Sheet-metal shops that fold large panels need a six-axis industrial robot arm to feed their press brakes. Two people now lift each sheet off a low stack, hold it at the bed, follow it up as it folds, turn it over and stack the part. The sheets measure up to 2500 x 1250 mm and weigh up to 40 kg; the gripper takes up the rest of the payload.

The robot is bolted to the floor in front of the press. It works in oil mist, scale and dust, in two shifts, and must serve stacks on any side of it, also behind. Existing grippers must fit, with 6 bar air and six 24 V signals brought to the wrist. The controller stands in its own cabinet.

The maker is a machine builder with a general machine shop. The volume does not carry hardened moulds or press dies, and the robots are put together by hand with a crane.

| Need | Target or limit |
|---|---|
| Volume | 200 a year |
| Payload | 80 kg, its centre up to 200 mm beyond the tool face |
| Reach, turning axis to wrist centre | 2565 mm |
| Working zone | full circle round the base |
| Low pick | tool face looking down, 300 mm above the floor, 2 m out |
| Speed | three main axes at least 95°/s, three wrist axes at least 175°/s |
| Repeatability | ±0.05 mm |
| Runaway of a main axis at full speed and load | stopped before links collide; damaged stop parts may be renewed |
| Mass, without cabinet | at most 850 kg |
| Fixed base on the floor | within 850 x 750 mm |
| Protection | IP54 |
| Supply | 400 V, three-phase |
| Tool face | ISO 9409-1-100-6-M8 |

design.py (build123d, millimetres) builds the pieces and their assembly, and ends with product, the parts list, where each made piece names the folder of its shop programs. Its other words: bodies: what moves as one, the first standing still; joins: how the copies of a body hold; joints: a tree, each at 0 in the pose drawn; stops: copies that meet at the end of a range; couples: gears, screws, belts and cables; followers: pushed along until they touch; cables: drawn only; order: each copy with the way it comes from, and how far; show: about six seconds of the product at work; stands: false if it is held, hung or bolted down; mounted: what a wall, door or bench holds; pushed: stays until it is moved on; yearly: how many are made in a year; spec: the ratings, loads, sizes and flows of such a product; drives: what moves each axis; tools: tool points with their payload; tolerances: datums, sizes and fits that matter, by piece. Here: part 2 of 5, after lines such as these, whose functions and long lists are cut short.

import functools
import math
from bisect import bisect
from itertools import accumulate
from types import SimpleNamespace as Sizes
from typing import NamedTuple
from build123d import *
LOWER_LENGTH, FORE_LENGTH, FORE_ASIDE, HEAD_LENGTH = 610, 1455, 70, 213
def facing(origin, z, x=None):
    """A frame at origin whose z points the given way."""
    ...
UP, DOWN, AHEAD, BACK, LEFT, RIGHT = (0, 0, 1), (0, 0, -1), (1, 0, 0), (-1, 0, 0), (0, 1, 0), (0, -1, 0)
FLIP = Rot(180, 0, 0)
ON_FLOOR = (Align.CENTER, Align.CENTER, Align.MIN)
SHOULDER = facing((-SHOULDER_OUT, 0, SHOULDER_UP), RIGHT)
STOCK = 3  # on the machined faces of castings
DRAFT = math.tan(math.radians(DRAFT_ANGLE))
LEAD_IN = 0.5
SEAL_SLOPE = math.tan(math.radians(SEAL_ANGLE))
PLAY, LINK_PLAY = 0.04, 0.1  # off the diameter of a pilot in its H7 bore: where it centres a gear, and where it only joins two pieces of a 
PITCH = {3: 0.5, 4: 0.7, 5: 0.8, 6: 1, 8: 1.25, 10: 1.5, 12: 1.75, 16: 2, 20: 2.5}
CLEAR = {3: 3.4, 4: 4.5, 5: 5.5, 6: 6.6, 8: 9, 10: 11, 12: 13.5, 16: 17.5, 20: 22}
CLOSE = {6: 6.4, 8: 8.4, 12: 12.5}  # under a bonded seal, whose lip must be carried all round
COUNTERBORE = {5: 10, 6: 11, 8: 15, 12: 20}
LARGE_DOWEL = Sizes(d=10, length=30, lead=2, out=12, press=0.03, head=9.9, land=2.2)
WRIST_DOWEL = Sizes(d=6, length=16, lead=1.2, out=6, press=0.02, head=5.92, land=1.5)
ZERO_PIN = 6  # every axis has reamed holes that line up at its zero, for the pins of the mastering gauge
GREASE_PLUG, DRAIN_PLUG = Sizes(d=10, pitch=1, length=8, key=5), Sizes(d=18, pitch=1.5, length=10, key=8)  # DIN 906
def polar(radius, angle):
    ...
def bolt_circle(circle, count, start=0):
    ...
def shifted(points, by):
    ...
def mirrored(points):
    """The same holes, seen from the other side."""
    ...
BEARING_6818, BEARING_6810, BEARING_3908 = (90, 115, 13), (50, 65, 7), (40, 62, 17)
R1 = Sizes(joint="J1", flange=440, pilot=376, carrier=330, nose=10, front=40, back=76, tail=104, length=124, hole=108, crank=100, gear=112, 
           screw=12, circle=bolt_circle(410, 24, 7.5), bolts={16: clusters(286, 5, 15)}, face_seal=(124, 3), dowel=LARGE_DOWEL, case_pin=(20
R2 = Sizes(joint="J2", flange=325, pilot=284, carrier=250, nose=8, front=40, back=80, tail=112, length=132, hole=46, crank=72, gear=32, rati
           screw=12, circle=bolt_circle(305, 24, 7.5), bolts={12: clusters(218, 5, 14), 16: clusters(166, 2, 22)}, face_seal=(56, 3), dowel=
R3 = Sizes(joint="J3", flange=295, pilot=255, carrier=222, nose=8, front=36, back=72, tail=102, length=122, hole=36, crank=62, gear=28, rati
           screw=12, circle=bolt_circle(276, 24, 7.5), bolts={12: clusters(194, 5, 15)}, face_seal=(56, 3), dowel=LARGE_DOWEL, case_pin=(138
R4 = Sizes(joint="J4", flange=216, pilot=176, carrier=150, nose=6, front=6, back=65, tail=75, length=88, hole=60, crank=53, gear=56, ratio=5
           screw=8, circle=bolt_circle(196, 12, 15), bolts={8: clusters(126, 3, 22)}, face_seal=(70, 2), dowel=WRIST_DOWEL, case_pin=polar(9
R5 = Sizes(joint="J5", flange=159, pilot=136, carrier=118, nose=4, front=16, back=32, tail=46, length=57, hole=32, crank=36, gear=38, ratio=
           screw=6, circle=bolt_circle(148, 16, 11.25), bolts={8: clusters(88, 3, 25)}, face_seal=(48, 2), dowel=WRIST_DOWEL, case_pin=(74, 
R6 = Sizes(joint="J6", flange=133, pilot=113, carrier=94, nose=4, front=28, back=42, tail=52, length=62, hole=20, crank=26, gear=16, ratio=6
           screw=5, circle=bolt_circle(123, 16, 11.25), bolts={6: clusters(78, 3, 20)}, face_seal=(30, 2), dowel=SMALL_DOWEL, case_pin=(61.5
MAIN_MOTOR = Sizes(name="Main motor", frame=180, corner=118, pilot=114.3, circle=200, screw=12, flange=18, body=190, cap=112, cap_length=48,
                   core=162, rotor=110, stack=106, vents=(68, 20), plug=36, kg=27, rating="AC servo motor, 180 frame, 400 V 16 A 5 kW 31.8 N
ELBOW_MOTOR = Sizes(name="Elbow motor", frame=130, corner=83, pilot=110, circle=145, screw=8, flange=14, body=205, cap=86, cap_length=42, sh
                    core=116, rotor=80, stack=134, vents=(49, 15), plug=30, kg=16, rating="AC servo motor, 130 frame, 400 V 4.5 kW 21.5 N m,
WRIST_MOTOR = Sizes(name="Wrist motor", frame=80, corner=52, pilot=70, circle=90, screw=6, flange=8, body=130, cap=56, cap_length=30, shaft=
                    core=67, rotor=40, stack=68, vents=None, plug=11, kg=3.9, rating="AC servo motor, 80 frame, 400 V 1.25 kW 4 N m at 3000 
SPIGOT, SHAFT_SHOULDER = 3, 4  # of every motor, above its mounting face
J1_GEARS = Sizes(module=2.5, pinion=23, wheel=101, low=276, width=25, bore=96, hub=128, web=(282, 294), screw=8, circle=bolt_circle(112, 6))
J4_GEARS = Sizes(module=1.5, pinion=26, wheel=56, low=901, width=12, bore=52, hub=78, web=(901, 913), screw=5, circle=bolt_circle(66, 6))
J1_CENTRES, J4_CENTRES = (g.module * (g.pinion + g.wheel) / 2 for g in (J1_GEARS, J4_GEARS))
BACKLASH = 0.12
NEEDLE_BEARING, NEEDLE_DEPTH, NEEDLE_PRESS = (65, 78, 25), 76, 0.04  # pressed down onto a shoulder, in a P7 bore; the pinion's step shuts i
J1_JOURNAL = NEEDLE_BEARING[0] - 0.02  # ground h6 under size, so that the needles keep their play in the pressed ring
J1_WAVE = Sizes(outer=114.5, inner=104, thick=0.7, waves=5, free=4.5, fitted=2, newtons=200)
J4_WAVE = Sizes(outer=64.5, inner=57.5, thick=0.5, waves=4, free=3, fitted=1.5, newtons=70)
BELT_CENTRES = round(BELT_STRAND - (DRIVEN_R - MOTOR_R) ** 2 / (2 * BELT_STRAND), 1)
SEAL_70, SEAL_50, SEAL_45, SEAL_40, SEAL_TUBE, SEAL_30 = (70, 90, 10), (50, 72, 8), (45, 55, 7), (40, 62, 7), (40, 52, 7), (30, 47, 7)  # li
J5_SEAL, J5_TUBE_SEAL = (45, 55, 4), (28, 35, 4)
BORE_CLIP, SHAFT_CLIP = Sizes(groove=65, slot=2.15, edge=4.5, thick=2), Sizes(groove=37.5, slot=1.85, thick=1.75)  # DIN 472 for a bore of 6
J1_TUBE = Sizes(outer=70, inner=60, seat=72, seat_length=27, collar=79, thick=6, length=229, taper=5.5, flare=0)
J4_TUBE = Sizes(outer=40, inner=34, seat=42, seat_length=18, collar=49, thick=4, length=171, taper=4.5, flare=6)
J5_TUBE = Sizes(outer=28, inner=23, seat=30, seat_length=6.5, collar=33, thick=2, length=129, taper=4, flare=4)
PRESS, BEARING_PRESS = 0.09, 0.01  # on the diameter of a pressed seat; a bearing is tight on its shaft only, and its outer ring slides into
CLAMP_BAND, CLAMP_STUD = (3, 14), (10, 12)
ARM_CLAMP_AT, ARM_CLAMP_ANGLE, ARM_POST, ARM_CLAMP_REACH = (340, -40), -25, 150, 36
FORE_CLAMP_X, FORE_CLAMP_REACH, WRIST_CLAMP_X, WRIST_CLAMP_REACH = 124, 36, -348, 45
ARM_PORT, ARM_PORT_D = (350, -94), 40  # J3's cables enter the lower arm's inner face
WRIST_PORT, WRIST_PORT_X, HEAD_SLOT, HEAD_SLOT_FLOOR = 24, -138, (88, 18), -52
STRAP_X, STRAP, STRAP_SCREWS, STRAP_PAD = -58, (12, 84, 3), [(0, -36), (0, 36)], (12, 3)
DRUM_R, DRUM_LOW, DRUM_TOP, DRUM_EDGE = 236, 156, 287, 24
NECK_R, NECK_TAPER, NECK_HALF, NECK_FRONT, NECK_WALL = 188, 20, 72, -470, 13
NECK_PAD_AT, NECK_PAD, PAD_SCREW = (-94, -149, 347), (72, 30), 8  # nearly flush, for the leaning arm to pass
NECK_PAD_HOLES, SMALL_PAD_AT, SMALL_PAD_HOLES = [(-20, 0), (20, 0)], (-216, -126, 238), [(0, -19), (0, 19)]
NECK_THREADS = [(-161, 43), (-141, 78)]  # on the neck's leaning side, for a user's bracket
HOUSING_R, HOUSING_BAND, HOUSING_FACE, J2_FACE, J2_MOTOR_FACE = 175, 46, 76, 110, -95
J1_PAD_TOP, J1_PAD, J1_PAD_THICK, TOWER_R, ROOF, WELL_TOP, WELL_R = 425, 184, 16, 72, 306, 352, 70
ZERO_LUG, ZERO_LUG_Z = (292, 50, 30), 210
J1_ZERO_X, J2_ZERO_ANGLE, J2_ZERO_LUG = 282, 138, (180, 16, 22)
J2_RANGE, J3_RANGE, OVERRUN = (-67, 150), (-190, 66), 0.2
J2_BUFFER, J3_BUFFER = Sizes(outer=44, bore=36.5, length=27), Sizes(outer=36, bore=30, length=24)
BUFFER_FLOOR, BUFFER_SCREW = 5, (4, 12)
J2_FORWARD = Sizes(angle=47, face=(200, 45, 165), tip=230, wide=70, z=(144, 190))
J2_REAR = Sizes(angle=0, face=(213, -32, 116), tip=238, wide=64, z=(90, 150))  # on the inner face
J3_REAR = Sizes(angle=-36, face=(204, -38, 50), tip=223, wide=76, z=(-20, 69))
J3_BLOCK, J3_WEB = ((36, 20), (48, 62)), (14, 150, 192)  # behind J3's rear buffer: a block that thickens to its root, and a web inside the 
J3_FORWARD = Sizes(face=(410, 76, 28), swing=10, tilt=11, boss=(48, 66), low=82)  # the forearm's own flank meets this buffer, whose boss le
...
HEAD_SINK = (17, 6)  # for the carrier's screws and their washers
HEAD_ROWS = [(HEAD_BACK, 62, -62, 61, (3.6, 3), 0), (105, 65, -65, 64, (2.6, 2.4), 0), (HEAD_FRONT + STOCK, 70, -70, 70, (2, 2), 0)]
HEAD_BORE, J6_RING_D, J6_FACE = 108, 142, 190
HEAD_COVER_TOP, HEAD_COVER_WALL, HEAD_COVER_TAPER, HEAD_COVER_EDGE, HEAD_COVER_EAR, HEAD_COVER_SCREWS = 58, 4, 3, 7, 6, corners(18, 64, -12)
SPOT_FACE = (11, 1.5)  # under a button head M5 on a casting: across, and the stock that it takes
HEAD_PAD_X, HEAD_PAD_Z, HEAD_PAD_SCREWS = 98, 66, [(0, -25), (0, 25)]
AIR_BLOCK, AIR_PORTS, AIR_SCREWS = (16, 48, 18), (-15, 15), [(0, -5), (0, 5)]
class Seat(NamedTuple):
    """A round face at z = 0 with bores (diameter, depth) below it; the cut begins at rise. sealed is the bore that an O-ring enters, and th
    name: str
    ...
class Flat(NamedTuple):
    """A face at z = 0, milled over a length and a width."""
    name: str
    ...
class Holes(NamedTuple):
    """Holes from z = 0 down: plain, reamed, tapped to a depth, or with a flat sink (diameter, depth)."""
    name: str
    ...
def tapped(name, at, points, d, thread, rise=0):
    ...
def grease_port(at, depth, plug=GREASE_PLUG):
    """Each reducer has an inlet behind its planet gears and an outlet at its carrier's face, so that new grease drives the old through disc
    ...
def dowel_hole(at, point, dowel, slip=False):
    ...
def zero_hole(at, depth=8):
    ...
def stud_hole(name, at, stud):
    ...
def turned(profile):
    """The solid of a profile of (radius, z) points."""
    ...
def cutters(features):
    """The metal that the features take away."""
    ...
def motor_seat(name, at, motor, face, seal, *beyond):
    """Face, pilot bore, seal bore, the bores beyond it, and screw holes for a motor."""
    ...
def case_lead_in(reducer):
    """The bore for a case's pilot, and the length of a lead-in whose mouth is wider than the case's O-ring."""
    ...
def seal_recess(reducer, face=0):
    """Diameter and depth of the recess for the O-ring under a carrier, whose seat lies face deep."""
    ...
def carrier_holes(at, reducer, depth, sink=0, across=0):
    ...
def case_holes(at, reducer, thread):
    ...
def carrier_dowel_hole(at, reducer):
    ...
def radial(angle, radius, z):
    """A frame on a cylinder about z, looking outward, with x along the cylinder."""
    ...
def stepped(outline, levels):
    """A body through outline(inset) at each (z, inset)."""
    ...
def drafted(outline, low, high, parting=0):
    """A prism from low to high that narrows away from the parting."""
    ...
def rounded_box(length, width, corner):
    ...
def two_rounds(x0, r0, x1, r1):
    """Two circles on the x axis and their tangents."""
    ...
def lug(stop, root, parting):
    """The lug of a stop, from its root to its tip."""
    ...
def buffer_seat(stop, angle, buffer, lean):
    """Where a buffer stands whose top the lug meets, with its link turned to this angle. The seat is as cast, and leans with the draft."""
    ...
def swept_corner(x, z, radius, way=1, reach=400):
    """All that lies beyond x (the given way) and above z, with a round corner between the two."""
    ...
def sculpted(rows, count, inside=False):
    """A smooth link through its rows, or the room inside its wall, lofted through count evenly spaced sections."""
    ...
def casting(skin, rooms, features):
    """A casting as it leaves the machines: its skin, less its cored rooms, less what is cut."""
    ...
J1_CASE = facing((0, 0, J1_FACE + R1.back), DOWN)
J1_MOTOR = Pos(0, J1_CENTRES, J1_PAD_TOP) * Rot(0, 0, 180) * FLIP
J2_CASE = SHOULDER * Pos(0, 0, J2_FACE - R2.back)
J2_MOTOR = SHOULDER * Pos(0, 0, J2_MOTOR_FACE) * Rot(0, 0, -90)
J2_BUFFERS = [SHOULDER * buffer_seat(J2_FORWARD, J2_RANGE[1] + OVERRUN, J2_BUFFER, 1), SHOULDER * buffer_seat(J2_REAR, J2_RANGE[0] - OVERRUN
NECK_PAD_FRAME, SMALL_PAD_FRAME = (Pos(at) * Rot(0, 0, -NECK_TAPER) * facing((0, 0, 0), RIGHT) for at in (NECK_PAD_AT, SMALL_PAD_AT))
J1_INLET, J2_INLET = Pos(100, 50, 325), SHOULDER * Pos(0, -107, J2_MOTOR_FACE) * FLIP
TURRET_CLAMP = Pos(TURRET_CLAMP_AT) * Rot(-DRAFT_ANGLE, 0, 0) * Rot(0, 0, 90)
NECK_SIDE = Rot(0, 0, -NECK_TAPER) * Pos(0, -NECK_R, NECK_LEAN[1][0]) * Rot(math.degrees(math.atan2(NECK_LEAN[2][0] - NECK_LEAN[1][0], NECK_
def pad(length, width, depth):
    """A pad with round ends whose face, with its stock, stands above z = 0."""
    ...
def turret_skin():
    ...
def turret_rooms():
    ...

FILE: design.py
def turret_features():
    bearing, seal, needle = BEARING_6818, SEAL_70, NEEDLE_BEARING[1]
    return [Seat("skirt", facing((0, 0, DRUM_LOW), DOWN), 2 * DRUM_R + 6),
            Seat("J1 case seat", J1_CASE, R1.flange + 6, ((R1.pilot, R1.tail - R1.back + 1),), sealed=case_lead_in(R1)),
            Seat("centre bearing and tube seal", facing((0, 0, ROOF + 2), DOWN), 140, ((bearing[1], bearing[2] + J1_WAVE.fitted), (seal[1], bearing[2] + seal[2] + 4), (seal[0] + 4, WELL_TOP - ROOF - 1.5)), 2.5),
            *case_holes(J1_CASE, R1, 26),
            *motor_seat("J1 motor seat", J1_MOTOR * FLIP, MAIN_MOTOR, 256, seal, (needle + 8, NEEDLE_DEPTH), (needle - NEEDLE_PRESS, NEEDLE_DEPTH + NEEDLE_BEARING[2])),
            Seat("cable well", Pos(0, 0, WELL_TOP), 0, ((112, 0),), 24),
            Seat("J2 case seat", SHOULDER * Pos(0, 0, HOUSING_FACE), 2 * HOUSING_R + 6, ((R2.flange + 2, HOUSING_FACE - J2_FACE + R2.back), (R2.pilot, HOUSING_FACE - J2_FACE + R2.tail + 1)), sealed=case_lead_in(R2)),
            *case_holes(J2_CASE, R2, 24),
            *motor_seat("J2 motor seat", J2_MOTOR * FLIP, MAIN_MOTOR, 250, SEAL_50, (SEAL_50[0] + 4, 28)),
            Flat("clamp pad", NECK_PAD_FRAME, NECK_PAD[0] + 10, NECK_PAD[1] + 6, corner=10), tapped("clamp pad", NECK_PAD_FRAME, NECK_PAD_HOLES, 10, 26),
            Flat("small pad", SMALL_PAD_FRAME, 24, 66, corner=10), tapped("small pad", SMALL_PAD_FRAME, SMALL_PAD_HOLES, 6, 10), tapped("bracket", NECK_SIDE, NECK_THREADS, 12, NECK_WALL + 4, 1),
            *(stud_hole("J2 buffer", at, BUFFER_SCREW) for at in J2_BUFFERS), stud_hole("cable clamp", TURRET_CLAMP, CLAMP_STUD),
            zero_hole(Pos(J1_ZERO_X, 0, ZERO_LUG_Z + ZERO_LUG[2] / 2), ZERO_LUG[2] + 2), zero_hole(SHOULDER * radial(J2_ZERO_ANGLE, J2_ZERO_LUG[0], J2_ZERO_LUG[2] / 2)),
            grease_port(J1_INLET, 26), grease_port(J2_INLET, 46)]


def make_turret():
    return casting(turret_skin(), turret_rooms(), turret_features())


# ================================================================ lower arm
COVER_SEAT = Pos(0, 0, COVER_MIDDLE) * Rot(0, -COVER_LEAN, 0)
ELBOW = Pos(LOWER_LENGTH, 0)
J3_MOTOR = ELBOW * Pos(0, 0, J3_MOTOR_FACE) * Rot(0, 0, 180) * FLIP
ARM_PAD_FRAME = Pos(ARM_PAD_X, 0, ARM_PAD_TOP)
ARM_PORT_FRAME, ARM_POST_FRAME = facing((*ARM_PORT, ARM_INNER), DOWN), Pos(*ARM_CLAMP_AT, ARM_INNER) * Rot(0, 0, ARM_CLAMP_ANGLE) * FLIP
J2_CARRIER, J3_CARRIER = Pos(0, 0, J2_FACE) * FLIP, ELBOW * Pos(0, 0, J3_FACE) * FLIP
J2_OUTLET, J3_DRAIN = Pos(0, 0, SHOULDER_WEB), ELBOW * radial(0, ARM_ELBOW_R, J3_DRAIN_Z)
FORE_PLANE = ELBOW * Pos(0, 0, FORE_ASIDE)
J3_FLANK = FORE_PLANE * Rot(0, 0, 90 + J3_RANGE[1] + OVERRUN / 2) * Pos(J3_FORWARD.face) * Rot(0, 0, -J3_FORWARD.swing)
J3_BLOCK_FRAME = ELBOW * Rot(0, 0, 90 + J3_RANGE[0] - OVERRUN + J3_REAR.angle)
J3_BUFFERS = [J3_FLANK * Rot(J3_FORWARD.tilt, 0, 0) * facing((0, J3_BUFFER.length, 0), RIGHT), FORE_PLANE * buffer_seat(J3_REAR, J3_RANGE[0] - OVERRUN, J3_BUFFER, -1)]


def arm_plan(inset, pinch=0):
    """Two hubs and the hollow sides between them."""
    r0, r1, side = ARM_HUB_R - 3 - inset, ARM_ELBOW_R - inset, ARM_SIDE_R + inset
    x = (LOWER_LENGTH ** 2 + (r0 + side) ** 2 - (r1 + side) ** 2) / (2 * LOWER_LENGTH)
    y = math.sqrt((r0 + side) ** 2 - x * x)
    a, b = (x * r0 / (r0 + side), y * r0 / (r0 + side)), (LOWER_LENGTH + (x - LOWER_LENGTH) * r1 / (r1 + side), y * r1 / (r1 + side))
    with BuildSketch() as plan:
        with BuildLine():
            ThreePointArc(a, (-r0, 0), (a[0], -a[1]))
            ThreePointArc((a[0], -a[1]), (x, side + pinch - y), (b[0], -b[1]))
            ThreePointArc((b[0], -b[1]), (LOWER_LENGTH + r1, 0), b)
            ThreePointArc(b, (x, y - side - pinch), a)
        make_face()
    return plan.sketch


def arm_crown(inset):
    """All that lies above the arm's outer face, and the bevel along each side."""
    slope, crown = math.tan(math.radians(COVER_LEAN)), [(x, z - inset) for x, z in ARM_CROWN]
    start = (ARM_CROWN[0][0], COVER_MIDDLE + slope * ARM_CROWN[0][0] - inset)
    with BuildPart() as above:
        with BuildSketch(Plane.XZ):
            with BuildLine():
                Spline(start, *crown[1:], tangents=((1, slope), (1, 0)))
                Polyline(crown[-1], (800, ARM_FLAT - inset), (800, 300), (-200, 300), (-200, COVER_MIDDLE - 200 * slope - inset), start)
            make_face()
        extrude(amount=200, both=True)
        with Locations(*[(BEVEL_X, side * (BEVEL_R + BEVEL_HALF), BEVEL_Z - 1.4 * inset) for side in (-1, 1)]):
            add(turned([(0, -70), (BEVEL_R - 70, -70), (BEVEL_R + 10, 10), (0, 10)]))
    return above.part


@functools.cache
def lower_arm_skin():
    top = BEVEL_Z + 8
    with BuildPart() as skin:
        loft([Pos(0, 0, ARM_INNER) * arm_plan(1, 13), Pos(0, 0, ARM_PARTING) * arm_plan(0), Pos(0, 0, top) * arm_plan((top - ARM_PARTING) * DRAFT)], ruled=True)
        add(turned([(0, ARM_SKIRT - STOCK), (ARM_HUB_R - 2, ARM_SKIRT - STOCK), (ARM_HUB_R, ARM_PARTING), (ARM_HUB_R - 2.4, top), (0, top)]))
        add(arm_crown(0), mode=Mode.SUBTRACT)
        add(ARM_PAD_FRAME * Rot(0, 0, 90) * pad(*ARM_PAD, 16))
        # the two lugs that meet the J2 buffers
        add([lug(J2_FORWARD, 140, ARM_PARTING), lug(J2_REAR, ARM_HUB_R - 10, ARM_PARTING)])
        # a block and a boss on the inner face carry the J3 buffers
        (along, aside, z), top = J3_REAR.face, ARM_INNER + 4
        middle = FORE_ASIDE + z
        levels = zip((middle - J3_BUFFER.outer / 2, top), (along + 4, along), J3_BLOCK)
        loft([J3_BLOCK_FRAME * Pos(x, aside - J3_BUFFER.length + (z - middle) * DRAFT - thick / 2, z) * rounded_box(long, thick, 4)(0) for z, x, (long, thick) in levels], ruled=True)
        (wide, back), tilt, level = J3_FORWARD.boss, math.radians(J3_FORWARD.tilt), J3_FLANK.position.Z
        faces = [(z - level, J3_BUFFER.length / math.cos(tilt) - (z - level) * math.tan(tilt), inset) for z, inset in ((J3_FORWARD.low, 1.5), (top, 0))]
        loft([J3_FLANK * Pos(0, (face + back + 12 - inset) / 2, z) * rounded_box(wide - 2 * inset, back + 12 - inset - face, 4)(0) for z, face, inset in faces], ruled=True)
    return skin.part

@functools.cache
def lower_arm_rooms():
    with BuildPart() as hollow:
        extrude(Pos(0, 0, ARM_INNER + ARM_WALL + 2) * arm_plan(ARM_WALL + 2), amount=BEVEL_Z - ARM_INNER, dir=UP)
        add(arm_crown(ARM_WALL), mode=Mode.SUBTRACT)
        # the walls of both hubs stand, but for a window in each; a rib runs along the floor
        for x, d in ((0, SHOULDER_POCKET), (LOWER_LENGTH, ELBOW_POCKET)):
            with Locations((x, 0, ARM_FLAT)):
                Cylinder(d / 2 + ARM_WALL + 6, 200, mode=Mode.SUBTRACT)
            with Locations((x + (100 if x else -100), 0, ARM_FLAT)):
                Box(300, 400, 200, mode=Mode.SUBTRACT)
        with Locations((LOWER_LENGTH / 2, 0, ARM_INNER)):
            Box(LOWER_LENGTH, 10, 56, mode=Mode.SUBTRACT)
        with Locations(J3_BLOCK_FRAME * Pos(J3_REAR.face[0], J3_REAR.face[1] - J3_BUFFER.length - J3_BLOCK[1][1] / 2)):
            Box(*J3_WEB, align=ON_FLOOR, mode=Mode.SUBTRACT)
        with BuildSketch(Plane.YZ.offset(100)):
            with Locations((0, 208)):
                RectangleRounded(120, 40, 14)
        extrude(amount=LOWER_LENGTH - 190)
    with BuildPart() as pockets:
        with Locations((0, 0, SHOULDER_WEB + STOCK)):
            Cylinder(SHOULDER_POCKET / 2, 130, align=ON_FLOOR)
        top, web = J3_MOTOR_FACE + STOCK, ELBOW_WEB + STOCK
        add(ELBOW * turned([(0, top), (J3_BOSS / 2, top), (J3_BOSS / 2, web), (ELBOW_POCKET / 2, web), (ELBOW_POCKET / 2, 260), (0, 260)]))
    with BuildPart() as ports:
        with Locations(ARM_PORT_FRAME):
            Cylinder(ARM_PORT_D / 2, 40)
    return hollow.part, pockets.part, ports.part


def lower_arm_features():
    skirt, elbow = Pos(0, 0, ARM_SKIRT) * FLIP, ELBOW * Pos(0, 0, ARM_INNER + 2) * FLIP
    return [Seat("J2 carrier seat", skirt, 2 * ARM_HUB_R + 4, ((R2.flange + 2, 8), (R2.pilot + 6, J2_FACE - R2.nose + 2 - ARM_SKIRT), (R2.carrier, J2_FACE - ARM_SKIRT), seal_recess(R2, J2_FACE - ARM_SKIRT))),
            Seat("J3 carrier seat", elbow, 2 * ARM_ELBOW_R + 4, ((R3.carrier, J3_FACE - ARM_INNER - 2), seal_recess(R3, J3_FACE - ARM_INNER - 2))),
            Seat("shoulder web", Pos(0, 0, SHOULDER_WEB), 0, ((246, 0),)),
            Seat("shoulder cover seat", COVER_SEAT, 0, ((COVER_D + 1, COVER_SHEET),)),
            Seat("elbow plate seat", ELBOW * Pos(0, 0, ARM_FLAT), 0, ((PLATE_D + 1, PLATE_SINK),)),
            *motor_seat("J3 motor seat", J3_MOTOR * FLIP, ELBOW_MOTOR, J3_BOSS + 6, SEAL_40, (SEAL_40[0] + 4, J3_MOTOR_FACE - J3_FACE + 2)),
            *carrier_holes(Pos(0, 0, SHOULDER_WEB), R2, SHOULDER_WEB - J2_FACE),
            *carrier_holes(ELBOW * Pos(0, 0, ELBOW_WEB + STOCK), R3, ELBOW_WEB + STOCK - J3_FACE, STOCK),
            carrier_dowel_hole(J2_CARRIER, R2), carrier_dowel_hole(J3_CARRIER, R3),
            grease_port(J2_OUTLET, SHOULDER_WEB - J2_FACE), grease_port(J3_DRAIN, ARM_ELBOW_R - SEAL_40[0] / 2, DRAIN_PLUG),
            zero_hole(radial(J2_ZERO_ANGLE - 90, ARM_HUB_R - 1, J2_ZERO_Z)), zero_hole(ELBOW * Rot(0, 0, 90 + J3_ZERO_ANGLE) * Pos(J3_ZERO_R + 9, (LARGE_DOWEL.d + ZERO_PIN) / 2, ARM_INNER) * FLIP),
            *(stud_hole("J3 buffer", at, BUFFER_SCREW) for at in J3_BUFFERS), tapped("clamp post", ARM_POST_FRAME, [(0, 0)], CLAMP_STUD[0], ARM_WALL + 6),
            tapped("shoulder cover screws", COVER_SEAT * Pos(0, 0, -COVER_SHEET), COVER_SCREWS, 6, 12),
            *(tapped("elbow plate screws", ELBOW * Pos(0, 0, ARM_FLAT - PLATE_SINK) * Rot(0, 0, turn), PLATE_SCREWS, 6, 12) for turn in (0, 180)),
            Flat("clamp pad", ARM_PAD_FRAME, ARM_PAD[1] + 6, ARM_PAD[0] + 6), tapped("clamp pad", ARM_PAD_FRAME, ARM_PAD_HOLES, PAD_SCREW, 12)]


def make_lower_arm():
    return casting(lower_arm_skin(), lower_arm_rooms(), lower_arm_features())


# ================================================================ forearm
J3_CASE = Pos(0, 0, J3_FACE - FORE_ASIDE - R3.back)
FORE_END_FRAME = facing((FORE_END, 0, 0), AHEAD)
BULGE_FRAME = Pos(0, 0, BULGE_TOP) * FLIP
J3_INLET, FORE_CLAMP = (Pos(*at, FORE_CUP[0][1]) * FLIP for at in ((0, -92), (FORE_CLAMP_X, 0)))
J3_ZERO_PIN = radial(J3_ZERO_ANGLE, J3_ZERO_R + 3, J3_ZERO_Z)


def bulge_plan(inset, end, slope=0):
    """The outline of the bulge over the J4 motor; its tail tapers, and slopes back toward the forearm."""
    tail, half = BULGE_TAIL - inset, BULGE_HALF - inset
    with BuildSketch() as plan:
        side = [(BULGE_FROM + inset - slope, tail), (BULGE_KNEE - slope / 2, half), (end, half)]
        Polygon(*mirrored(side), *side[::-1], align=None)
        fillet(plan.vertices().group_by(Axis.X)[1], 80)
        fillet(plan.vertices().group_by(Axis.X)[0], 20 - inset)
    return plan.sketch


@functools.cache
def forearm_tube():
    return sculpted(FORE_ROWS, 28)


def access_recess(side, gap=0):
    """What an access cover takes up on one side of the spine, with a lug for each screw."""
    with BuildPart() as seat:
        add(facing((0, 0, 0), AHEAD) * turned([(0, ACCESS_FROM), (ACCESS_SEAT[0] + gap / 2, ACCESS_FROM), (ACCESS_SEAT[1] + gap / 2, ACCESS_TO), (0, ACCESS_TO)]))
        with Locations(*[(x, 0, z - ACCESS_LUG - 1 + gap / 2) for x, z in ACCESS_SCREWS]):
            Box(2 * ACCESS_LUG + 4 - gap, 200, 60, align=ON_FLOOR, mode=Mode.SUBTRACT)
    with BuildPart() as recess:
        with Locations(((ACCESS_FROM + ACCESS_TO) / 2, side * (SPINE_HALF + 50), ACCESS_LOW + gap)):
            Box(ACCESS_TO - ACCESS_FROM - 2 * gap, 100, 160, align=ON_FLOOR)
        add(seat.part, mode=Mode.SUBTRACT)
    return recess.part


@functools.cache
def forearm_skin():
    with BuildPart() as skin:
        add(forearm_tube())
        add(turned(FORE_HUB))
        # the bulge over the J4 motor
        loft([Pos(0, 0, -34) * bulge_plan(-2, FORE_END + STOCK, 20), Pos(0, 0, BULGE_TOP - STOCK) * bulge_plan(0, FORE_END + STOCK)], ruled=True)
        # stop lug on the hub, zero lug at the end
        add(lug(J3_REAR, 123, 0))
        add(Pos(FORE_END - 16, -110) * drafted(rounded_box(26, 36, 3), -20, 20))
    return skin.part


@functools.cache
def forearm_rooms():
    flange = FORE_END - FORE_FLANGE
    with BuildPart() as hollow:
        add(sculpted(FORE_ROWS[1:], 20, inside=True))
        with Locations((flange, 0, 0)):
            Box(100, 300, 300, align=(Align.MIN, Align.CENTER, Align.CENTER), mode=Mode.SUBTRACT)
        add(turned([(0, -100), (136, -100), (136, -42), (174, -4), (174, 100), (0, 100)]), mode=Mode.SUBTRACT)
        with Locations(((ACCESS_FROM + ACCESS_TO) / 2, 0, ACCESS_SCREWS[0][1] - ACCESS_LUG - 7)):
            Box(ACCESS_TO - ACCESS_FROM + 16, 140, 60, align=ON_FLOOR, mode=Mode.SUBTRACT)
        with BuildSketch(Plane.YZ.offset(J3_FORWARD.face[0])):
            Rectangle(300, 300)
            with Locations((0, BULKHEAD_WINDOW_Z)):
                RectangleRounded(*BULKHEAD_WINDOW, 30, mode=Mode.SUBTRACT)
        extrude(amount=BULKHEAD / 2, both=True, mode=Mode.SUBTRACT)
    with BuildPart() as motor:
        extrude(Pos(0, 0, -10) * bulge_plan(BULGE_WALL, flange - 3), amount=-BULGE_TOP, dir=DOWN)
        with Locations(FORE_END_FRAME):
            Cylinder(FORE_BORE / 2 - STOCK, 2 * FORE_FLANGE + 12)
            with Locations((0, -60)):
                Box(2 * BULGE_ROOM, 100, 2 * FORE_FLANGE + 12)
        # relief for the round corners of the gear case's boss
        with BuildSketch(FORE_END_FRAME * Pos(0, -62, 2 * STOCK)):
            RectangleRounded(2 * BULGE_ROOM + 12, 28, 5)
        extrude(amount=J4_MOTOR_FACE - FORE_END - 3 * STOCK)
    with BuildPart() as cup:
        add(turned(FORE_CUP))
        with BuildSketch(Plane.XY.offset(FORE_CUP[0][1])):
            with Locations((150, 0)):
                SlotOverall(170, 68)
        extrude(amount=-50)
    with BuildPart() as windows:
        with BuildSketch(facing(((ACCESS_FROM + ACCESS_TO) / 2, 0, 0), RIGHT)):
            RectangleRounded(*ACCESS_WINDOW, 14)
        extrude(amount=110, both=True)
    return hollow.part, motor.part, cup.part, access_recess(1), access_recess(-1), windows.part


def forearm_features():
    flange = FORE_RIM - J3_CASE.position.Z
    return [Seat("J3 case seat", Pos(0, 0, FORE_RIM), 354, ((FORE_RECESS, flange), (R3.pilot, flange + R3.tail - R3.back + 1), (232, FORE_RIM + 49)), sealed=case_lead_in(R3)),
            *case_holes(J3_CASE, R3, 27),
            Seat("end flange", FORE_END_FRAME, 272, ((FORE_BORE, FORE_END - J4_MOTOR_FACE + 2),)),
            tapped("gear case screws", FORE_END_FRAME, FORE_END_SCREWS, 8, 17), dowel_hole(FORE_END_FRAME, FORE_END_PIN, WRIST_DOWEL),
            Flat("motor cover face", Pos((BULGE_FROM + FORE_END) / 2, 0) * BULGE_FRAME, FORE_END - BULGE_FROM + 12, 2 * BULGE_HALF + 6, STOCK + 1),
            tapped("motor cover screws", BULGE_FRAME, BULGE_SCREWS, 4, 10),
            Holes("access cover screws", facing((0, SPINE_HALF, 0), LEFT), mirrored(ACCESS_SCREWS), 5, 2 * SPINE_HALF + 3, 2 * SPINE_HALF + 2, PITCH[5]),
            dowel_hole(J3_ZERO_PIN, (0, 0), LARGE_DOWEL)._replace(rise=STOCK), zero_hole(FORE_END_FRAME * Pos(-POINTER_R, 0, -STOCK), 12),
            stud_hole("cable clamp", FORE_CLAMP, CLAMP_STUD), grease_port(J3_INLET, 15)]


def make_forearm():
    return casting(forearm_skin(), forearm_rooms(), forearm_features())


@functools.cache
def access_cover_blank(side):
    with BuildPart() as blank:
        add(forearm_tube())
        add(access_recess(side, ACCESS_GAP), mode=Mode.INTERSECT)
    return blank.part


def access_cover_features(side):
    at, points = facing((0, side * (SPINE_HALF + ACCESS_LUG), 0), (0, side, 0)), [(x, -side * z) for x, z in ACCESS_SCREWS]
    return [*(Flat("scallop", at * Pos(x, y - side * 14), 12.2, 40, 40, 6) for x, y in points), Holes("screws", at, points, CLEAR[5], ACCESS_LUG + 1)]


def make_lower_access_cover():
    return casting(access_cover_blank(1), (), access_cover_features(1))


def make_upper_access_cover():
    with BuildPart() as cover:
        mirror(make_lower_access_cover(), Plane.XZ)
    return cover.part


# ================================================================ J4 gear case; z runs along the forearm from the J3 axis, y toward the near side
ALONG_FORE = facing((0, 0, 0), AHEAD)
J4_MOTOR = Pos(0, -J4_CENTRES, J4_MOTOR_FACE) * Rot(0, 0, 90)
GUARD_FRAME = radial(0, GUARD_SEAT, RIM_MIDDLE)
J4_INLET = radial(202.5, GEAR_CASE_D / 2, RIM_MIDDLE)


def keyhole(d, half, low, corner, flats=0):
    """A round with a lobe toward -y, and two flats to grip it by."""
    def outline(inset):
        with BuildSketch() as sketch:
            Circle(d / 2 - inset)
            with Locations((0, (low + inset) / 2)):
                RectangleRounded(2 * (half - inset), -low - inset, min(corner - inset, 40))
            meet = math.sqrt((d / 2 - inset) ** 2 - (half - inset) ** 2)
            fillet([sketch.vertices().sort_by_distance((side * (half - inset), -meet, 0))[0] for side in (-1, 1)], max(12 + inset, 1))
            if flats:
                Rectangle(flats - 2 * inset, 2 * d, mode=Mode.INTERSECT)
        return sketch.sketch
    return outline


GEAR_CASE_BOSS = keyhole(FORE_BORE - PLAY, BULGE_ROOM - 2, -108, 9, 144)


@functools.cache
def gear_case_skin():
    with BuildPart() as skin:
        add(drafted(keyhole(GEAR_CASE_D, BULGE_HALF, BULGE_TOP, 6), FORE_END - STOCK, RING_BACK + STOCK, RING_BACK + STOCK))
        add(stepped(GEAR_CASE_BOSS, [(J4_MOTOR_FACE - STOCK, -1.8), (FORE_END - STOCK, -STOCK)]))
    return skin.part


def gear_case_features():
    front, back, wall = Pos(0, 0, RING_BACK), Pos(0, 0, J4_MOTOR_FACE) * FLIP, RING_BACK - J4_WALL_FACE
    return [Seat("J4 case seat", front, 272, ((R4.pilot, R4.tail - R4.back + 1), (162, R4.length - R4.back + 2), (104, wall), (BEARING_6810[1], wall + BEARING_6810[2] + J4_WAVE.fitted),
                                              (SEAL_TUBE[1], wall + BEARING_6810[2] + SEAL_TUBE[2] + 1), (J4_TUBE.outer + 3, wall + 24)), sealed=case_lead_in(R4)),
            Seat("pinion pocket", Pos(0, -J4_CENTRES, RING_BACK - 11), 0, ((50, wall - 11), (SEAL_45[0] + 2, wall + 13)), 1),
            Seat("motor face", back, 250),
            Seat("motor pilot and seal", Pos(0, -J4_CENTRES) * back, 0, ((WRIST_MOTOR.pilot, SPIGOT + 1), (SEAL_45[1], SPIGOT + 1 + SEAL_45[2])), 1),
            tapped("motor screws", J4_MOTOR * FLIP, bolt_circle(WRIST_MOTOR.circle, 4, 45), WRIST_MOTOR.screw, 13),
            *case_holes(front, R4, 19), dowel_hole(Pos(0, 0, FORE_END) * FLIP, *mirrored([FORE_END_PIN]), WRIST_DOWEL, slip=True),
            Holes("forearm screws", front, FORE_END_SCREWS, CLEAR[8], RING_BACK - FORE_END + 5, sink=(COUNTERBORE[8], 9)),
            Flat("guard seat", GUARD_FRAME, 36, 60), tapped("guard screws", GUARD_FRAME, GUARD_SCREWS, 6, 12),
            grease_port(J4_INLET, 36)]


def make_gear_case():
    with BuildPart() as case:
        add(gear_case_skin())
        # the boss is milled round to pilot in the forearm
        with BuildSketch(Plane.XY.offset(FORE_END)):
            Circle(GEAR_CASE_D)
            add(GEAR_CASE_BOSS(0), mode=Mode.SUBTRACT)
        extrude(amount=-80, mode=Mode.SUBTRACT)
        for feature in gear_case_features():
            add(cutters([feature]), mode=Mode.SUBTRACT)
    return case.part


# ================================================================ wrist body and its covers
J5_CASE = Pos(0, 0, J5_FACE - R5.back)
J5_MOTOR = Pos(-BELT_CENTRES, 0, J5_PLATE_SEAT) * FLIP
WRIST_FLANGE_FRAME = facing((WRIST_FACE, 0, 0), BACK)
POINTER_FRAME = WRIST_FLANGE_FRAME * Pos(-POINTER_R, 0)
WRIST_PLATE_FRAME = Pos(WRIST_PLATE_X, 0, WRIST_PLATE_Z)
HOOD_FRAME = facing((WRIST_FRONT, 0, 0), AHEAD)
CHEEK_BACK = Pos(0, 0, CHEEK_OUTER) * FLIP
J5_INLET = radial(-45, CHEEK_R - 2, J5_FACE - R5.length + 4.5)
WRIST_CLAMP, THROAT_FRAME = facing((WRIST_CLAMP_X, 0, WRIST_CLAMP_REACH), DOWN), facing(THROAT_AT, DOWN)
WRIST_PORT_FRAME = facing((WRIST_PORT_X, 0, CHEEK_FLOOR), DOWN)
WRIST_PLAN = two_rounds(-BELT_CENTRES, WRIST_HALF, 0, CHEEK_R)
WRIST_NECK_D = 176


@functools.cache
def wrist_skin():
    with BuildPart() as skin:
        add(drafted(WRIST_PLAN, CHEEK_OUTER - STOCK, WRIST_TOP))
        fillet(skin.edges().group_by(Axis.Z)[-1], WRIST_EDGE)
        add(swept_corner(WRIST_FRONT, CHEEK_INNER, WRIST_SWEEP), mode=Mode.SUBTRACT)
        add(sculpted(WRIST_ROWS, 10))
        front = WRIST_FACE + WRIST_FLANGE
        add(ALONG_FORE * turned([(0, WRIST_FACE - STOCK), (WRIST_FLANGE_D / 2, WRIST_FACE - STOCK), (WRIST_FLANGE_D / 2, front + 1), (WRIST_NECK_D / 2, front + 2.5), (70, front + 5), (0, front + 5)]))
        add(WRIST_PLATE_FRAME * drafted(rounded_box(WRIST_PLATE[0] + 6, WRIST_PLATE[1] + 6, 5), -WRIST_PLATE_Z, STOCK - 1, -WRIST_PLATE_Z))
        add(Pos(THROAT_AT[:2]) * drafted(rounded_box(THROAT_COVER[0] + 4, THROAT_COVER[1] + 6, 8), THROAT_AT[2] - STOCK + 1, -30))
        # the lug of the zero pointer on the flange, and a boss on each side
        add(Pos(front - 12, 5 - POINTER_R) * drafted(rounded_box(22, 30, 3), -14, 14))
        add(facing((WRIST_BOSS_X, 0, 0), LEFT) * turned([(0, -WRIST_BOSS[1]), (WRIST_BOSS[0] / 2, 0.5 - WRIST_BOSS[1]), (WRIST_BOSS[0] / 2, WRIST_BOSS[1] - 0.5), (0, WRIST_BOSS[1])]))
    return skin.part


@functools.cache
def wrist_rooms():
    low, high = WRIST_ROOM_Z
    with BuildPart() as motor:
        with Locations((-BELT_CENTRES, 0, low)):
            Cylinder(WRIST_ROOM_R, high - low, align=ON_FLOOR)
        fillet(motor.edges().filter_by(GeomType.CIRCLE), 10)
        with Locations((3 - BELT_CENTRES, 0, 0)):
            Box(200, 200, 400, align=(Align.MIN, Align.CENTER, Align.CENTER), mode=Mode.SUBTRACT)
        with BuildSketch(Plane.YZ.offset(WRIST_ROOM_FRONT)):
            with Locations((0, (low + high) / 2)):
                RectangleRounded(2 * WRIST_ROOM_HALF, high - low, 8)
        extrude(amount=-BELT_CENTRES - 10 - WRIST_ROOM_FRONT)
        # the motor and its plugs come in through the floor; the cables leave under the plate
        with BuildSketch(Plane.XY.offset(CHEEK_FLOOR - 2)):
            with Locations((-BELT_CENTRES, 0)):
                RectangleRounded(WRIST_MOTOR.frame + 8, WRIST_MOTOR.frame + 4, 6)
            with Locations((WRIST_MOTOR.frame / 2 - BELT_CENTRES, 0)):
                RectangleRounded(2 * WRIST_MOTOR.plug + 8, 28, 4)
        extrude(amount=30)
        with BuildSketch(WRIST_PLATE_FRAME * Pos(0, 0, 2 * STOCK)):
            RectangleRounded(*WRIST_OPENING, 8)
        extrude(amount=-44)
    with BuildPart() as belt:
        extrude(Pos(0, 0, CHEEK_FLOOR) * WRIST_PLAN(CHEEK_WALL + 3), amount=CHEEK_FLOOR - CHEEK_OUTER + 8, dir=DOWN)
        with Locations((0, 0, J5_BOSS_TOP - STOCK)):
            Cylinder(J5_BOSS / 2, 24, align=ON_FLOOR, mode=Mode.SUBTRACT)
    with BuildPart() as throat:
        add(sculpted(WRIST_ROWS[:-1], 8, inside=True))
        with Locations(WRIST_FLANGE_FRAME):
            Cylinder(WRIST_PILOT / 2 - 6, 2 * WRIST_FLANGE)
        with Locations(WRIST_CLAMP * FLIP):
            Cylinder(11, 40, align=ON_FLOOR, mode=Mode.SUBTRACT)
        with BuildSketch(THROAT_FRAME * Pos(0, 0, 2 * STOCK)):
            RectangleRounded(*THROAT_WINDOW, 10)
        extrude(amount=-44)
    return motor.part, belt.part, throat.part

def wrist_features():
    inner, flange, stack = Pos(0, 0, CHEEK_INNER), CHEEK_INNER - J5_CASE.position.Z, J5_BEARING_LOW - J5_BOSS_TOP + BEARING_3908[2]
    return [Seat("flange face", WRIST_FLANGE_FRAME, WRIST_FLANGE_D + 6, ((WRIST_PILOT, 5),)),
            Holes("flange screws", WRIST_FLANGE_FRAME, mirrored(WRIST_SCREWS), CLEAR[8], WRIST_FLANGE + 4), dowel_hole(WRIST_FLANGE_FRAME, *mirrored([WRIST_PIN]), WRIST_DOWEL, slip=True),
            Flat("pointer seat", POINTER_FRAME, 34, 32), tapped("pointer screws", POINTER_FRAME, POINTER_SCREWS, 4, 12), zero_hole(POINTER_FRAME, WRIST_FLANGE + 2),
            Seat("J5 case seat", inner, 0, ((R5.flange + 1, flange), (R5.pilot, flange + R5.tail - R5.back + 1), (114, flange + R5.length - R5.back + 1)), 1, case_lead_in(R5)),
            *case_holes(J5_CASE, R5, 16),
            Flat("belt cover face", Pos(-BELT_CENTRES / 2 + 4, 0) * CHEEK_BACK, BELT_CENTRES + 2 * CHEEK_R, 2 * CHEEK_R),
            Seat("input bearing and seal", Pos(0, 0, J5_BOSS_TOP) * FLIP, J5_BOSS + 6, ((BEARING_3908[1], stack), (J5_SEAL[1], stack + J5_SEAL[2] + 2))),
            Seat("motor plate seat", J5_MOTOR, 0, ((J5_PLATE[0] + J5_SLOT + 2, 0),), J5_PLATE_SEAT - CHEEK_OUTER + STOCK),
            tapped("motor plate screws", J5_MOTOR, J5_PLATE_SCREWS, 6, 12),
            tapped("belt cover screws", CHEEK_BACK, BELT_COVER_SCREWS, 4, 9),
            Flat("plate face", WRIST_PLATE_FRAME, WRIST_PLATE[0] + 6, WRIST_PLATE[1] + 6, STOCK), tapped("plate screws", WRIST_PLATE_FRAME, WRIST_PLATE_SCREWS, 4, 8),
            Holes("room for screw tips", WRIST_PLATE_FRAME, shifted(AIR_SCREWS, WRIST_AIR_AT), 5, 2),
            tapped("hood toe screws", inner, HOOD_TOE_SCREWS, 5, 10), tapped("hood front screws", HOOD_FRAME, HOOD_FRONT_SCREWS, 5, 14),
            *(tapped("side bosses", facing((WRIST_BOSS_X, side * WRIST_BOSS[1], 0), (0, side, 0)), [(0, 0)], 8, 12) for side in (1, -1)),
            Flat("throat cover face", THROAT_FRAME, THROAT_COVER[0] + 4, THROAT_COVER[1] + 8, STOCK), tapped("throat cover screws", THROAT_FRAME, THROAT_SCREWS, 4, 9),
            stud_hole("cable clamp", WRIST_CLAMP, CLAMP_STUD), Holes("cable port", WRIST_PORT_FRAME, [(0, 0)], WRIST_PORT, WRIST_ROOM_Z[0] - CHEEK_FLOOR + 2, rise=1),
            grease_port(J5_INLET, 32), zero_hole(radial(J5_ZERO_ANGLE, CHEEK_R, J5_ZERO_Z[0]), 10)]


def make_wrist_body():
    with BuildPart() as body:
        add(casting(wrist_skin(), wrist_rooms(), wrist_features()))
        # the screw heads' face, cut from behind
        front = WRIST_FACE + WRIST_FLANGE
        add(ALONG_FORE * turned([(WRIST_NECK_D / 2, front), (WRIST_FLANGE_D, front), (WRIST_FLANGE_D, front + 6), (WRIST_NECK_D / 2, front + 6)]), mode=Mode.SUBTRACT)
        with Locations((0, 0, J5_BEARING_LOW - BORE_CLIP.slot)):
            Cylinder(BORE_CLIP.groove / 2, BORE_CLIP.slot, align=ON_FLOOR, mode=Mode.SUBTRACT)
    return body.part


def hood_shell(inset):
    with BuildPart() as solid:
        with Locations((HOOD_FRONT - 80, 0)):
            add(stepped(rounded_box(160, 2 * HOOD_HALF, HOOD_CORNER), [(CHEEK_INNER - inset, inset), (HOOD_TOP - inset, inset + (HOOD_TOP - CHEEK_INNER) * DRAFT)]))
        fillet(solid.edges().group_by(Axis.Z)[-1], HOOD_EDGE - inset)
    return solid.part


@functools.cache
def hood_skin():
    with BuildPart() as skin:
        add(hood_shell(0))
        with Locations((HOOD_TOE - 40, 0)):
            add(drafted(rounded_box(80, 2 * HOOD_HALF - 6, 12), CHEEK_INNER, HOOD_LEG, CHEEK_INNER))
        # a haunch across the front runs down to the toe
        with BuildPart(mode=Mode.PRIVATE) as haunch:
            with Locations((HOOD_FRONT, 0)):
                add(drafted(rounded_box(48, 2 * HOOD_HALF - 10, 8), CHEEK_INNER, HOOD_LEG + 22, CHEEK_INNER))
            add(swept_corner(HOOD_FRONT - 2, HOOD_LEG - 1, 24), mode=Mode.SUBTRACT)
        add(haunch.part)
        # two ribs stiffen the toe
        with BuildPart(mode=Mode.PRIVATE) as rib:
            with BuildSketch(Plane.XZ):
                Polygon(*HOOD_RIB, align=None)
            extrude(amount=HOOD_RIB_THICK, both=True)
            with Locations((HOOD_FRONT, 0)):
                add(drafted(rounded_box(80, HOOD_RIB_THICK, 3), CHEEK_INNER, 0, CHEEK_INNER), mode=Mode.INTERSECT)
        with Locations((0, HOOD_RIB_Y), (0, -HOOD_RIB_Y)):
            add(rib.part)
        add(swept_corner(WRIST_FRONT, CHEEK_INNER, WRIST_SWEEP + 1.5), mode=Mode.INTERSECT)
    return skin.part


@functools.cache
def hood_rooms():
    with BuildPart() as room:
        add(hood_shell(HOOD_WALL))
        with Locations(*[HOOD_FRAME * Pos(y + math.copysign(4, y), z) for y, z in HOOD_FRONT_SCREWS]):
            Box(22, 15, 200, mode=Mode.SUBTRACT)
    return (room.part,)


def hood_features():
    front = facing((HOOD_FRONT, 0, 0), AHEAD)
    return [Holes("front screws", front, HOOD_FRONT_SCREWS, CLEAR[5], HOOD_FRONT - WRIST_FRONT + 2, sink=(COUNTERBORE[5], HOOD_SINK)),
            Holes("toe screws", Pos(0, 0, HOOD_LEG), HOOD_TOE_SCREWS, CLEAR[5], 8)]


def make_wrist_hood():
    return casting(hood_skin(), hood_rooms(), hood_features())


def belt_dish(inset, low):
    return stepped(two_rounds(-BELT_CENTRES, BELT_DISH_R[0], 0, BELT_DISH_R[1]), [(BELT_COVER_TOP + inset, inset + 6), (low, inset)])


@functools.cache
def belt_cover_skin():
    with BuildPart() as skin:
        add(belt_dish(0, CHEEK_OUTER))
        fillet(skin.edges().group_by(Axis.Z)[0], 6)
        add(drafted(two_rounds(-BELT_CENTRES, BELT_COVER_R[0], 0, BELT_COVER_R[1]), CHEEK_OUTER - BELT_COVER_FLANGE, CHEEK_OUTER + 1.5, CHEEK_OUTER + 1.5))
    return skin.part


def belt_cover_rooms():
    return (belt_dish(4.5, CHEEK_OUTER + 2),)


def belt_cover_features():
    face = Pos(0, 0, CHEEK_OUTER)
    return [Flat("joint face", Pos(-BELT_CENTRES / 2 + 3, 0) * face, BELT_CENTRES + 2 * BELT_COVER_R[1], 2 * BELT_COVER_R[1] + 4), Holes("screws", face, BELT_COVER_SCREWS, CLEAR[4], BELT_COVER_FLANGE + 2)]


def make_belt_cover():
    return casting(belt_cover_skin(), belt_cover_rooms(), belt_cover_features())


# ================================================================ head and its cover
HEAD_NOSE = facing((HEAD_FRONT, 0, 0), AHEAD)
HEAD_PAD_FRAME = Pos(HEAD_PAD_X, 0, HEAD_PAD_Z)
J6_MOTOR = facing((HEAD_BACK, 0, 0), AHEAD, UP)
J5_CARRIER = Pos(0, 0, J5_FACE) * Rot(0, 0, 180) * FLIP  # one cluster of its screws lies toward the nose
J5_OUTLET_ANGLE, J5_OUTLET_R = 300, 21
J5_OUTLET = radial(J5_OUTLET_ANGLE, HEAD_HUB_R, (J5_FACE + HEAD_FLOOR) / 2)
STRAP_FRAME = Pos(STRAP_X, 0, HEAD_FLOOR)


def gusset_foot(side):
    inner = side * HEAD_GUSSET_Y[0]
    with BuildPart() as foot:
        with BuildSketch(Plane.YZ):
            Polygon((side * HEAD_FOOT_Y, HEAD_FLOOR), (inner, HEAD_FLOOR), (inner, HEAD_FOOT_TOP), align=None)
        extrude(amount=HEAD_FOOT_END, dir=AHEAD)
        with BuildSketch(Plane.XZ):
            Polygon(*HEAD_GUSSET, align=None)
        extrude(amount=HEAD_HALF, both=True, mode=Mode.INTERSECT)
    return foot.part


@functools.cache
def head_skin():
    with BuildPart() as skin:
        # the side walls sweep from the floor up to the nose
        with Locations((HEAD_BACK / 2, 0, J5_FACE + 2)):
            Box(HEAD_BACK, 2 * HEAD_HALF - 4, 20 - J5_FACE, align=ON_FLOOR)
        add(swept_corner(HEAD_BACK, HEAD_FLOOR, HEAD_SWEEP, -1), mode=Mode.SUBTRACT)
        with Locations((0, 0, HEAD_FLOOR)):
            Box(2 * HEAD_BACK, 2 * HEAD_HALF - 22, 100, align=ON_FLOOR, mode=Mode.SUBTRACT)
        inner, outer = HEAD_GUSSET_Y
        for side in (1, -1):
            with BuildSketch(Plane.XZ.offset(side * inner)):
                Polygon(*HEAD_GUSSET, align=None)
            extrude(amount=outer - inner, dir=(0, -side, 0))
            add(gusset_foot(side))
        add(sculpted(HEAD_ROWS, 5))
        add(turned([(0, HEAD_SKIRT - 2), (HEAD_HUB_R - 0.6, HEAD_SKIRT - 2), (HEAD_HUB_R, HEAD_FLOOR), (0, HEAD_FLOOR)]))
        with Locations((HEAD_TAIL + 50, 0)):
            add(drafted(rounded_box(100, 2 * HEAD_HALF, 9), J5_FACE + 1, HEAD_FLOOR))
        add(HEAD_PAD_FRAME * drafted(rounded_box(22, 68, 6), -26, 2, -26))
    return skin.part


def head_features():
    (long, wide), deep = HEAD_SLOT, HEAD_FLOOR - HEAD_SLOT_FLOOR
    return [Seat("J5 carrier seat", Pos(0, 0, HEAD_SKIRT) * FLIP, 2 * HEAD_HUB_R + 4, ((R5.pilot + 3, J5_FACE - R5.nose + 1 - HEAD_SKIRT), (R5.carrier, J5_FACE - HEAD_SKIRT), seal_recess(R5, J5_FACE - HEAD_SKIRT),
                                                                                     (J5_TUBE.seat, HEAD_SLOT_FLOOR - HEAD_SKIRT + 1))),
            Seat("nose", HEAD_NOSE, 146, ((HEAD_BORE, HEAD_FRONT - HEAD_BACK + 2),)),
            *case_holes(HEAD_NOSE, R6, 14),
            *carrier_holes(Pos(0, 0, HEAD_FLOOR) * Rot(0, 0, 180), R5, HEAD_FLOOR - J5_FACE, HEAD_SINK[1], HEAD_SINK[0]), carrier_dowel_hole(J5_CARRIER, R5),
            Flat("cable slot", Pos(-long / 2, 0, HEAD_SLOT_FLOOR), long, wide, deep + 1, 8), tapped("strap screws", STRAP_FRAME, STRAP_SCREWS, 4, 9),
            Seat("J5 tube collar", Pos(0, 0, HEAD_FLOOR), 0, ((J5_TUBE.collar + 1, deep),), 1),
            Holes("grease way", J5_CARRIER, [polar(J5_OUTLET_R, 180 - J5_OUTLET_ANGLE)], 5, (HEAD_FLOOR - J5_FACE) / 2), grease_port(J5_OUTLET, HEAD_HUB_R - J5_OUTLET_R - 2), zero_hole(radial(J5_ZERO_ANGLE, HEAD_HUB_R, J5_ZERO_Z[1])),
            tapped("cover screws", Pos(0, 0, HEAD_FLOOR), HEAD_COVER_SCREWS, 5, 10),
            *(Holes("side pocket", facing((HEAD_POCKET_AT[0], side * (HEAD_HALF - 2), HEAD_POCKET_AT[1]), (0, side, 0)), [(0, 0)], *HEAD_POCKET, rise=1) for side in (1, -1)),
            Flat("bracket pad", HEAD_PAD_FRAME, 23, 72, STOCK), tapped("bracket screws", HEAD_PAD_FRAME, HEAD_PAD_SCREWS, 4, 8)]


def make_head():
    return casting(head_skin(), (), head_features())


def head_cover_shell(inset):
    with BuildPart() as solid:
        with Locations((HEAD_TAIL + 110, 0)):
            add(stepped(rounded_box(220, 2 * HEAD_HALF, 14), [(HEAD_FLOOR - inset, inset), (HEAD_COVER_TOP - inset, inset + HEAD_COVER_TAPER)]))
        fillet(solid.edges().group_by(Axis.Z)[-1], HEAD_COVER_EDGE + 1 - inset)
    return solid.part


@functools.cache
def head_cover_skin():
    with BuildPart() as skin:
        add(head_cover_shell(0))
        with Locations((-12, 0)):
            add(drafted(rounded_box(50, 142, 7), HEAD_FLOOR, HEAD_FLOOR + HEAD_COVER_EAR + SPOT_FACE[1], HEAD_FLOOR))
        add(swept_corner(HEAD_BACK - 1, HEAD_FLOOR, HEAD_SWEEP + 2, -1), mode=Mode.INTERSECT)
    return skin.part


def head_cover_rooms():
    return (head_cover_shell(HEAD_COVER_WALL),)


def head_cover_features():
    high = HEAD_COVER_EAR + SPOT_FACE[1]
    return [Holes("ear screws", Pos(0, 0, HEAD_FLOOR + high), HEAD_COVER_SCREWS, CLEAR[5], high + 2, sink=SPOT_FACE)]


def make_head_cover():
    return casting(head_cover_skin(), head_cover_rooms(), head_cover_features())


# ================================================================ gears, tubes and flanges
def toothed(module, teeth):
    """Outline of an involute spur gear of 20 degrees, with a tooth on +x."""
    pitch = module * teeth / 2
    base, root, tip = pitch * math.cos(math.radians(20)), pitch - 1.25 * module, pitch + module

    def flank(r, side, turn):
        lean = math.acos(min(base / r, 1))
        half = (math.pi * module / 2 - BACKLASH) / (2 * pitch) + math.tan(math.radians(20)) - math.radians(20) - math.tan(lean) + lean
        return r * math.cos(turn + side * half), r * math.sin(turn + side * half)

    start, step = max(base, root), 2 * math.pi / teeth
    with BuildSketch() as gear:
        with BuildLine():
            for turn in (k * step for k in range(teeth)):
                for side in (-1, 1):
                    ThreePointArc(*(flank(r, side, turn) for r in (start, (2 * start + tip) / 3, tip)))
                    if start > root:
                        Line(flank(root, side, turn), flank(start, side, turn))
                RadiusArc(flank(tip, -1, turn), flank(tip, 1, turn), -tip)
                RadiusArc(flank(root, 1, turn), flank(root, -1, turn + step), -root)
        make_face()
    return gear.sketch


class Lathe(NamedTuple):
    """A turned piece: (diameter, from z, to z) of each step outside and inside. tapers gives the length of each long lead-in by its side (1 outside, -1 inside) and its z."""
    outside: list
    inside: list
    tapers: dict = {}


def lead_in(way, z, tapers):
    """Width and length of the lead-in at a corner."""
    return (SEAL_SLOPE * tapers[way, z], tapers[way, z]) if (way, z) in tapers else (LEAD_IN, LEAD_IN)


def edge_points(steps, way, tapers):
    """The (radius, z) of a run of steps, with a lead-in on each corner that stands out."""
    points = []
    for k, (d, low, high) in enumerate(steps):
        r, ends = d / 2, [steps[j][0] if 0 <= j < len(steps) else d - way * 9 for j in (k - 1, k + 1)]
        first, last = (d > 14 and way * (d - other) > 3 * LEAD_IN and lead_in(way, z, tapers) for other, z in zip(ends, (low, high)))
        points += [(r - way * first[0], low), (r, low + first[1])] if first else [(r, low)]
        points += [(r, high - last[1]), (r - way * last[0], high)] if last else [(r, high)]
    return points


def lathe_piece(shape, features=()):
    with BuildPart() as piece:
        with BuildSketch(Plane.XZ):
            Polygon(*edge_points(shape.outside, 1, shape.tapers), *edge_points(shape.inside, -1, shape.tapers)[::-1], align=None)
        revolve(axis=Axis.Z)
        if features:
            add(cutters(features), mode=Mode.SUBTRACT)
    return piece.part


def tip_circle(gears, teeth):
    return gears.module * (teeth + 2)


def keyway_reach(motor):
    return motor.shaft / 2 + motor.key[1] - motor.key_depth + 0.3


def gear(shape, gears, teeth, features=(), motor=None):
    """A turned blank with teeth on its last step, and a keyway if it sits on a motor."""
    _, low, high = shape.outside[-1]
    with BuildPart() as piece:
        add(lathe_piece(shape, features))
        with BuildSketch(Plane.XY.offset(low)):
            Circle(tip_circle(gears, teeth))
            add(toothed(gears.module, teeth), mode=Mode.SUBTRACT)
        extrude(amount=high - low, mode=Mode.SUBTRACT)
        if motor:
            _, low, high = shape.inside[0]
            with Locations((0, 0, low)):
                Box(keyway_reach(motor), motor.key[0], high - low, align=(Align.MIN, Align.CENTER, Align.MIN), mode=Mode.SUBTRACT)
    return piece.part


J1_PINION_END, J4_PINION_END = J1_PAD_TOP - J1_GEARS.low + 1, J4_GEARS.low + J4_GEARS.width + 1 - J4_MOTOR_FACE
J1_JOURNAL_END, J1_TEETH_FROM = NEEDLE_DEPTH + NEEDLE_BEARING[2] + 2, J1_PINION_END - J1_GEARS.width - 2
J1_PINION = Lathe([(SEAL_70[0], SHAFT_SHOULDER, NEEDLE_DEPTH - 1), (J1_JOURNAL, NEEDLE_DEPTH - 1, J1_JOURNAL_END), (48, J1_JOURNAL_END, J1_TEETH_FROM), (tip_circle(J1_GEARS, J1_GEARS.pinion), J1_TEETH_FROM, J1_PINION_END)],
                  [(MAIN_MOTOR.shaft, SHAFT_SHOULDER, 60), (44, 60, 65), (CLOSE[12], 65, J1_PINION_END)])  # the keyway runs out in the groove
# Its floor is closed, and its seal track is wider than its teeth, so that the motor draws out with it.
J4_PINION = Lathe([(SEAL_45[0], SHAFT_SHOULDER, 12), (34, 12, J4_PINION_END - J4_GEARS.width - 2), (tip_circle(J4_GEARS, J4_GEARS.pinion), J4_PINION_END - J4_GEARS.width - 2, J4_PINION_END)],
                  [(WRIST_MOTOR.shaft, SHAFT_SHOULDER, 31), (26, 31, 36), (CLOSE[6], 36, J4_PINION_END)])
J1_WEB = [z - J1_GEARS.low for z in J1_GEARS.web]
J1_WHEEL = Lathe([(tip_circle(J1_GEARS, J1_GEARS.wheel), 0, J1_GEARS.width)], [(222, 0, J1_WEB[0]), (J1_GEARS.bore + PLAY, *J1_WEB), (222, J1_WEB[1], J1_GEARS.width)])
J4_WHEEL = Lathe([(tip_circle(J4_GEARS, J4_GEARS.wheel), 0, J4_GEARS.width)], [(J4_GEARS.bore + PLAY, 0, J4_GEARS.width)])


def wheel_holes(gears):
    return [Holes("sleeve screws", Pos(0, 0, gears.web[1] - gears.low), gears.circle, CLEAR[gears.screw], gears.web[1] - gears.web[0] + 1)]


def make_j1_pinion():
    return gear(J1_PINION, J1_GEARS, J1_GEARS.pinion, motor=MAIN_MOTOR)


def make_j4_pinion():
    return gear(J4_PINION, J4_GEARS, J4_GEARS.pinion, motor=WRIST_MOTOR)


def make_j1_wheel():
    return gear(J1_WHEEL, J1_GEARS, J1_GEARS.wheel, wheel_holes(J1_GEARS))


def make_j4_wheel():
    return gear(J4_WHEEL, J4_GEARS, J4_GEARS.wheel, wheel_holes(J4_GEARS))


def cable_tube(tube):
    return Lathe([(tube.collar, -tube.thick, 0), (tube.seat + PRESS, 0, tube.seat_length), (tube.outer, tube.seat_length, tube.length)], [(tube.inner, -tube.thick, tube.length)],
                 {(1, tube.length): tube.taper} | ({(-1, -tube.thick): tube.flare} if tube.flare else {}))


def make_j1_tube():
    return lathe_piece(cable_tube(J1_TUBE))


def make_j4_tube():
    return lathe_piece(cable_tube(J4_TUBE))


def make_j5_tube():
    return lathe_piece(cable_tube(J5_TUBE))


# Adapter, motor flange and tool flange: z = 0 is the face that they are bolted by.
ADAPTER_FACE, ADAPTER_GRIP = FORE_LENGTH + WRIST_FACE - J4_FACE, 21
J4_RECESS, J6_RECESS = seal_recess(R4), seal_recess(R6)
ADAPTER = Lathe([(ADAPTER_NECK, -3, FORE_LENGTH + ADAPTER_STEP - J4_FACE), (WRIST_FLANGE_D, FORE_LENGTH + ADAPTER_STEP - J4_FACE, ADAPTER_FACE), (WRIST_PILOT - LINK_PLAY, ADAPTER_FACE, ADAPTER_FACE + 4)],
                [(R4.carrier, -3, 0), (J4_RECESS[0], 0, J4_RECESS[1]), (J4_TUBE.seat, J4_RECESS[1], J4_TUBE.seat_length), (100, J4_TUBE.seat_length, ADAPTER_FACE + 4)])
J6_RING_FRONT = J6_FACE - R6.back - HEAD_BACK
J6_SEAL_AT = J6_FACE - R6.length - 2 - SEAL_30[2] - HEAD_BACK
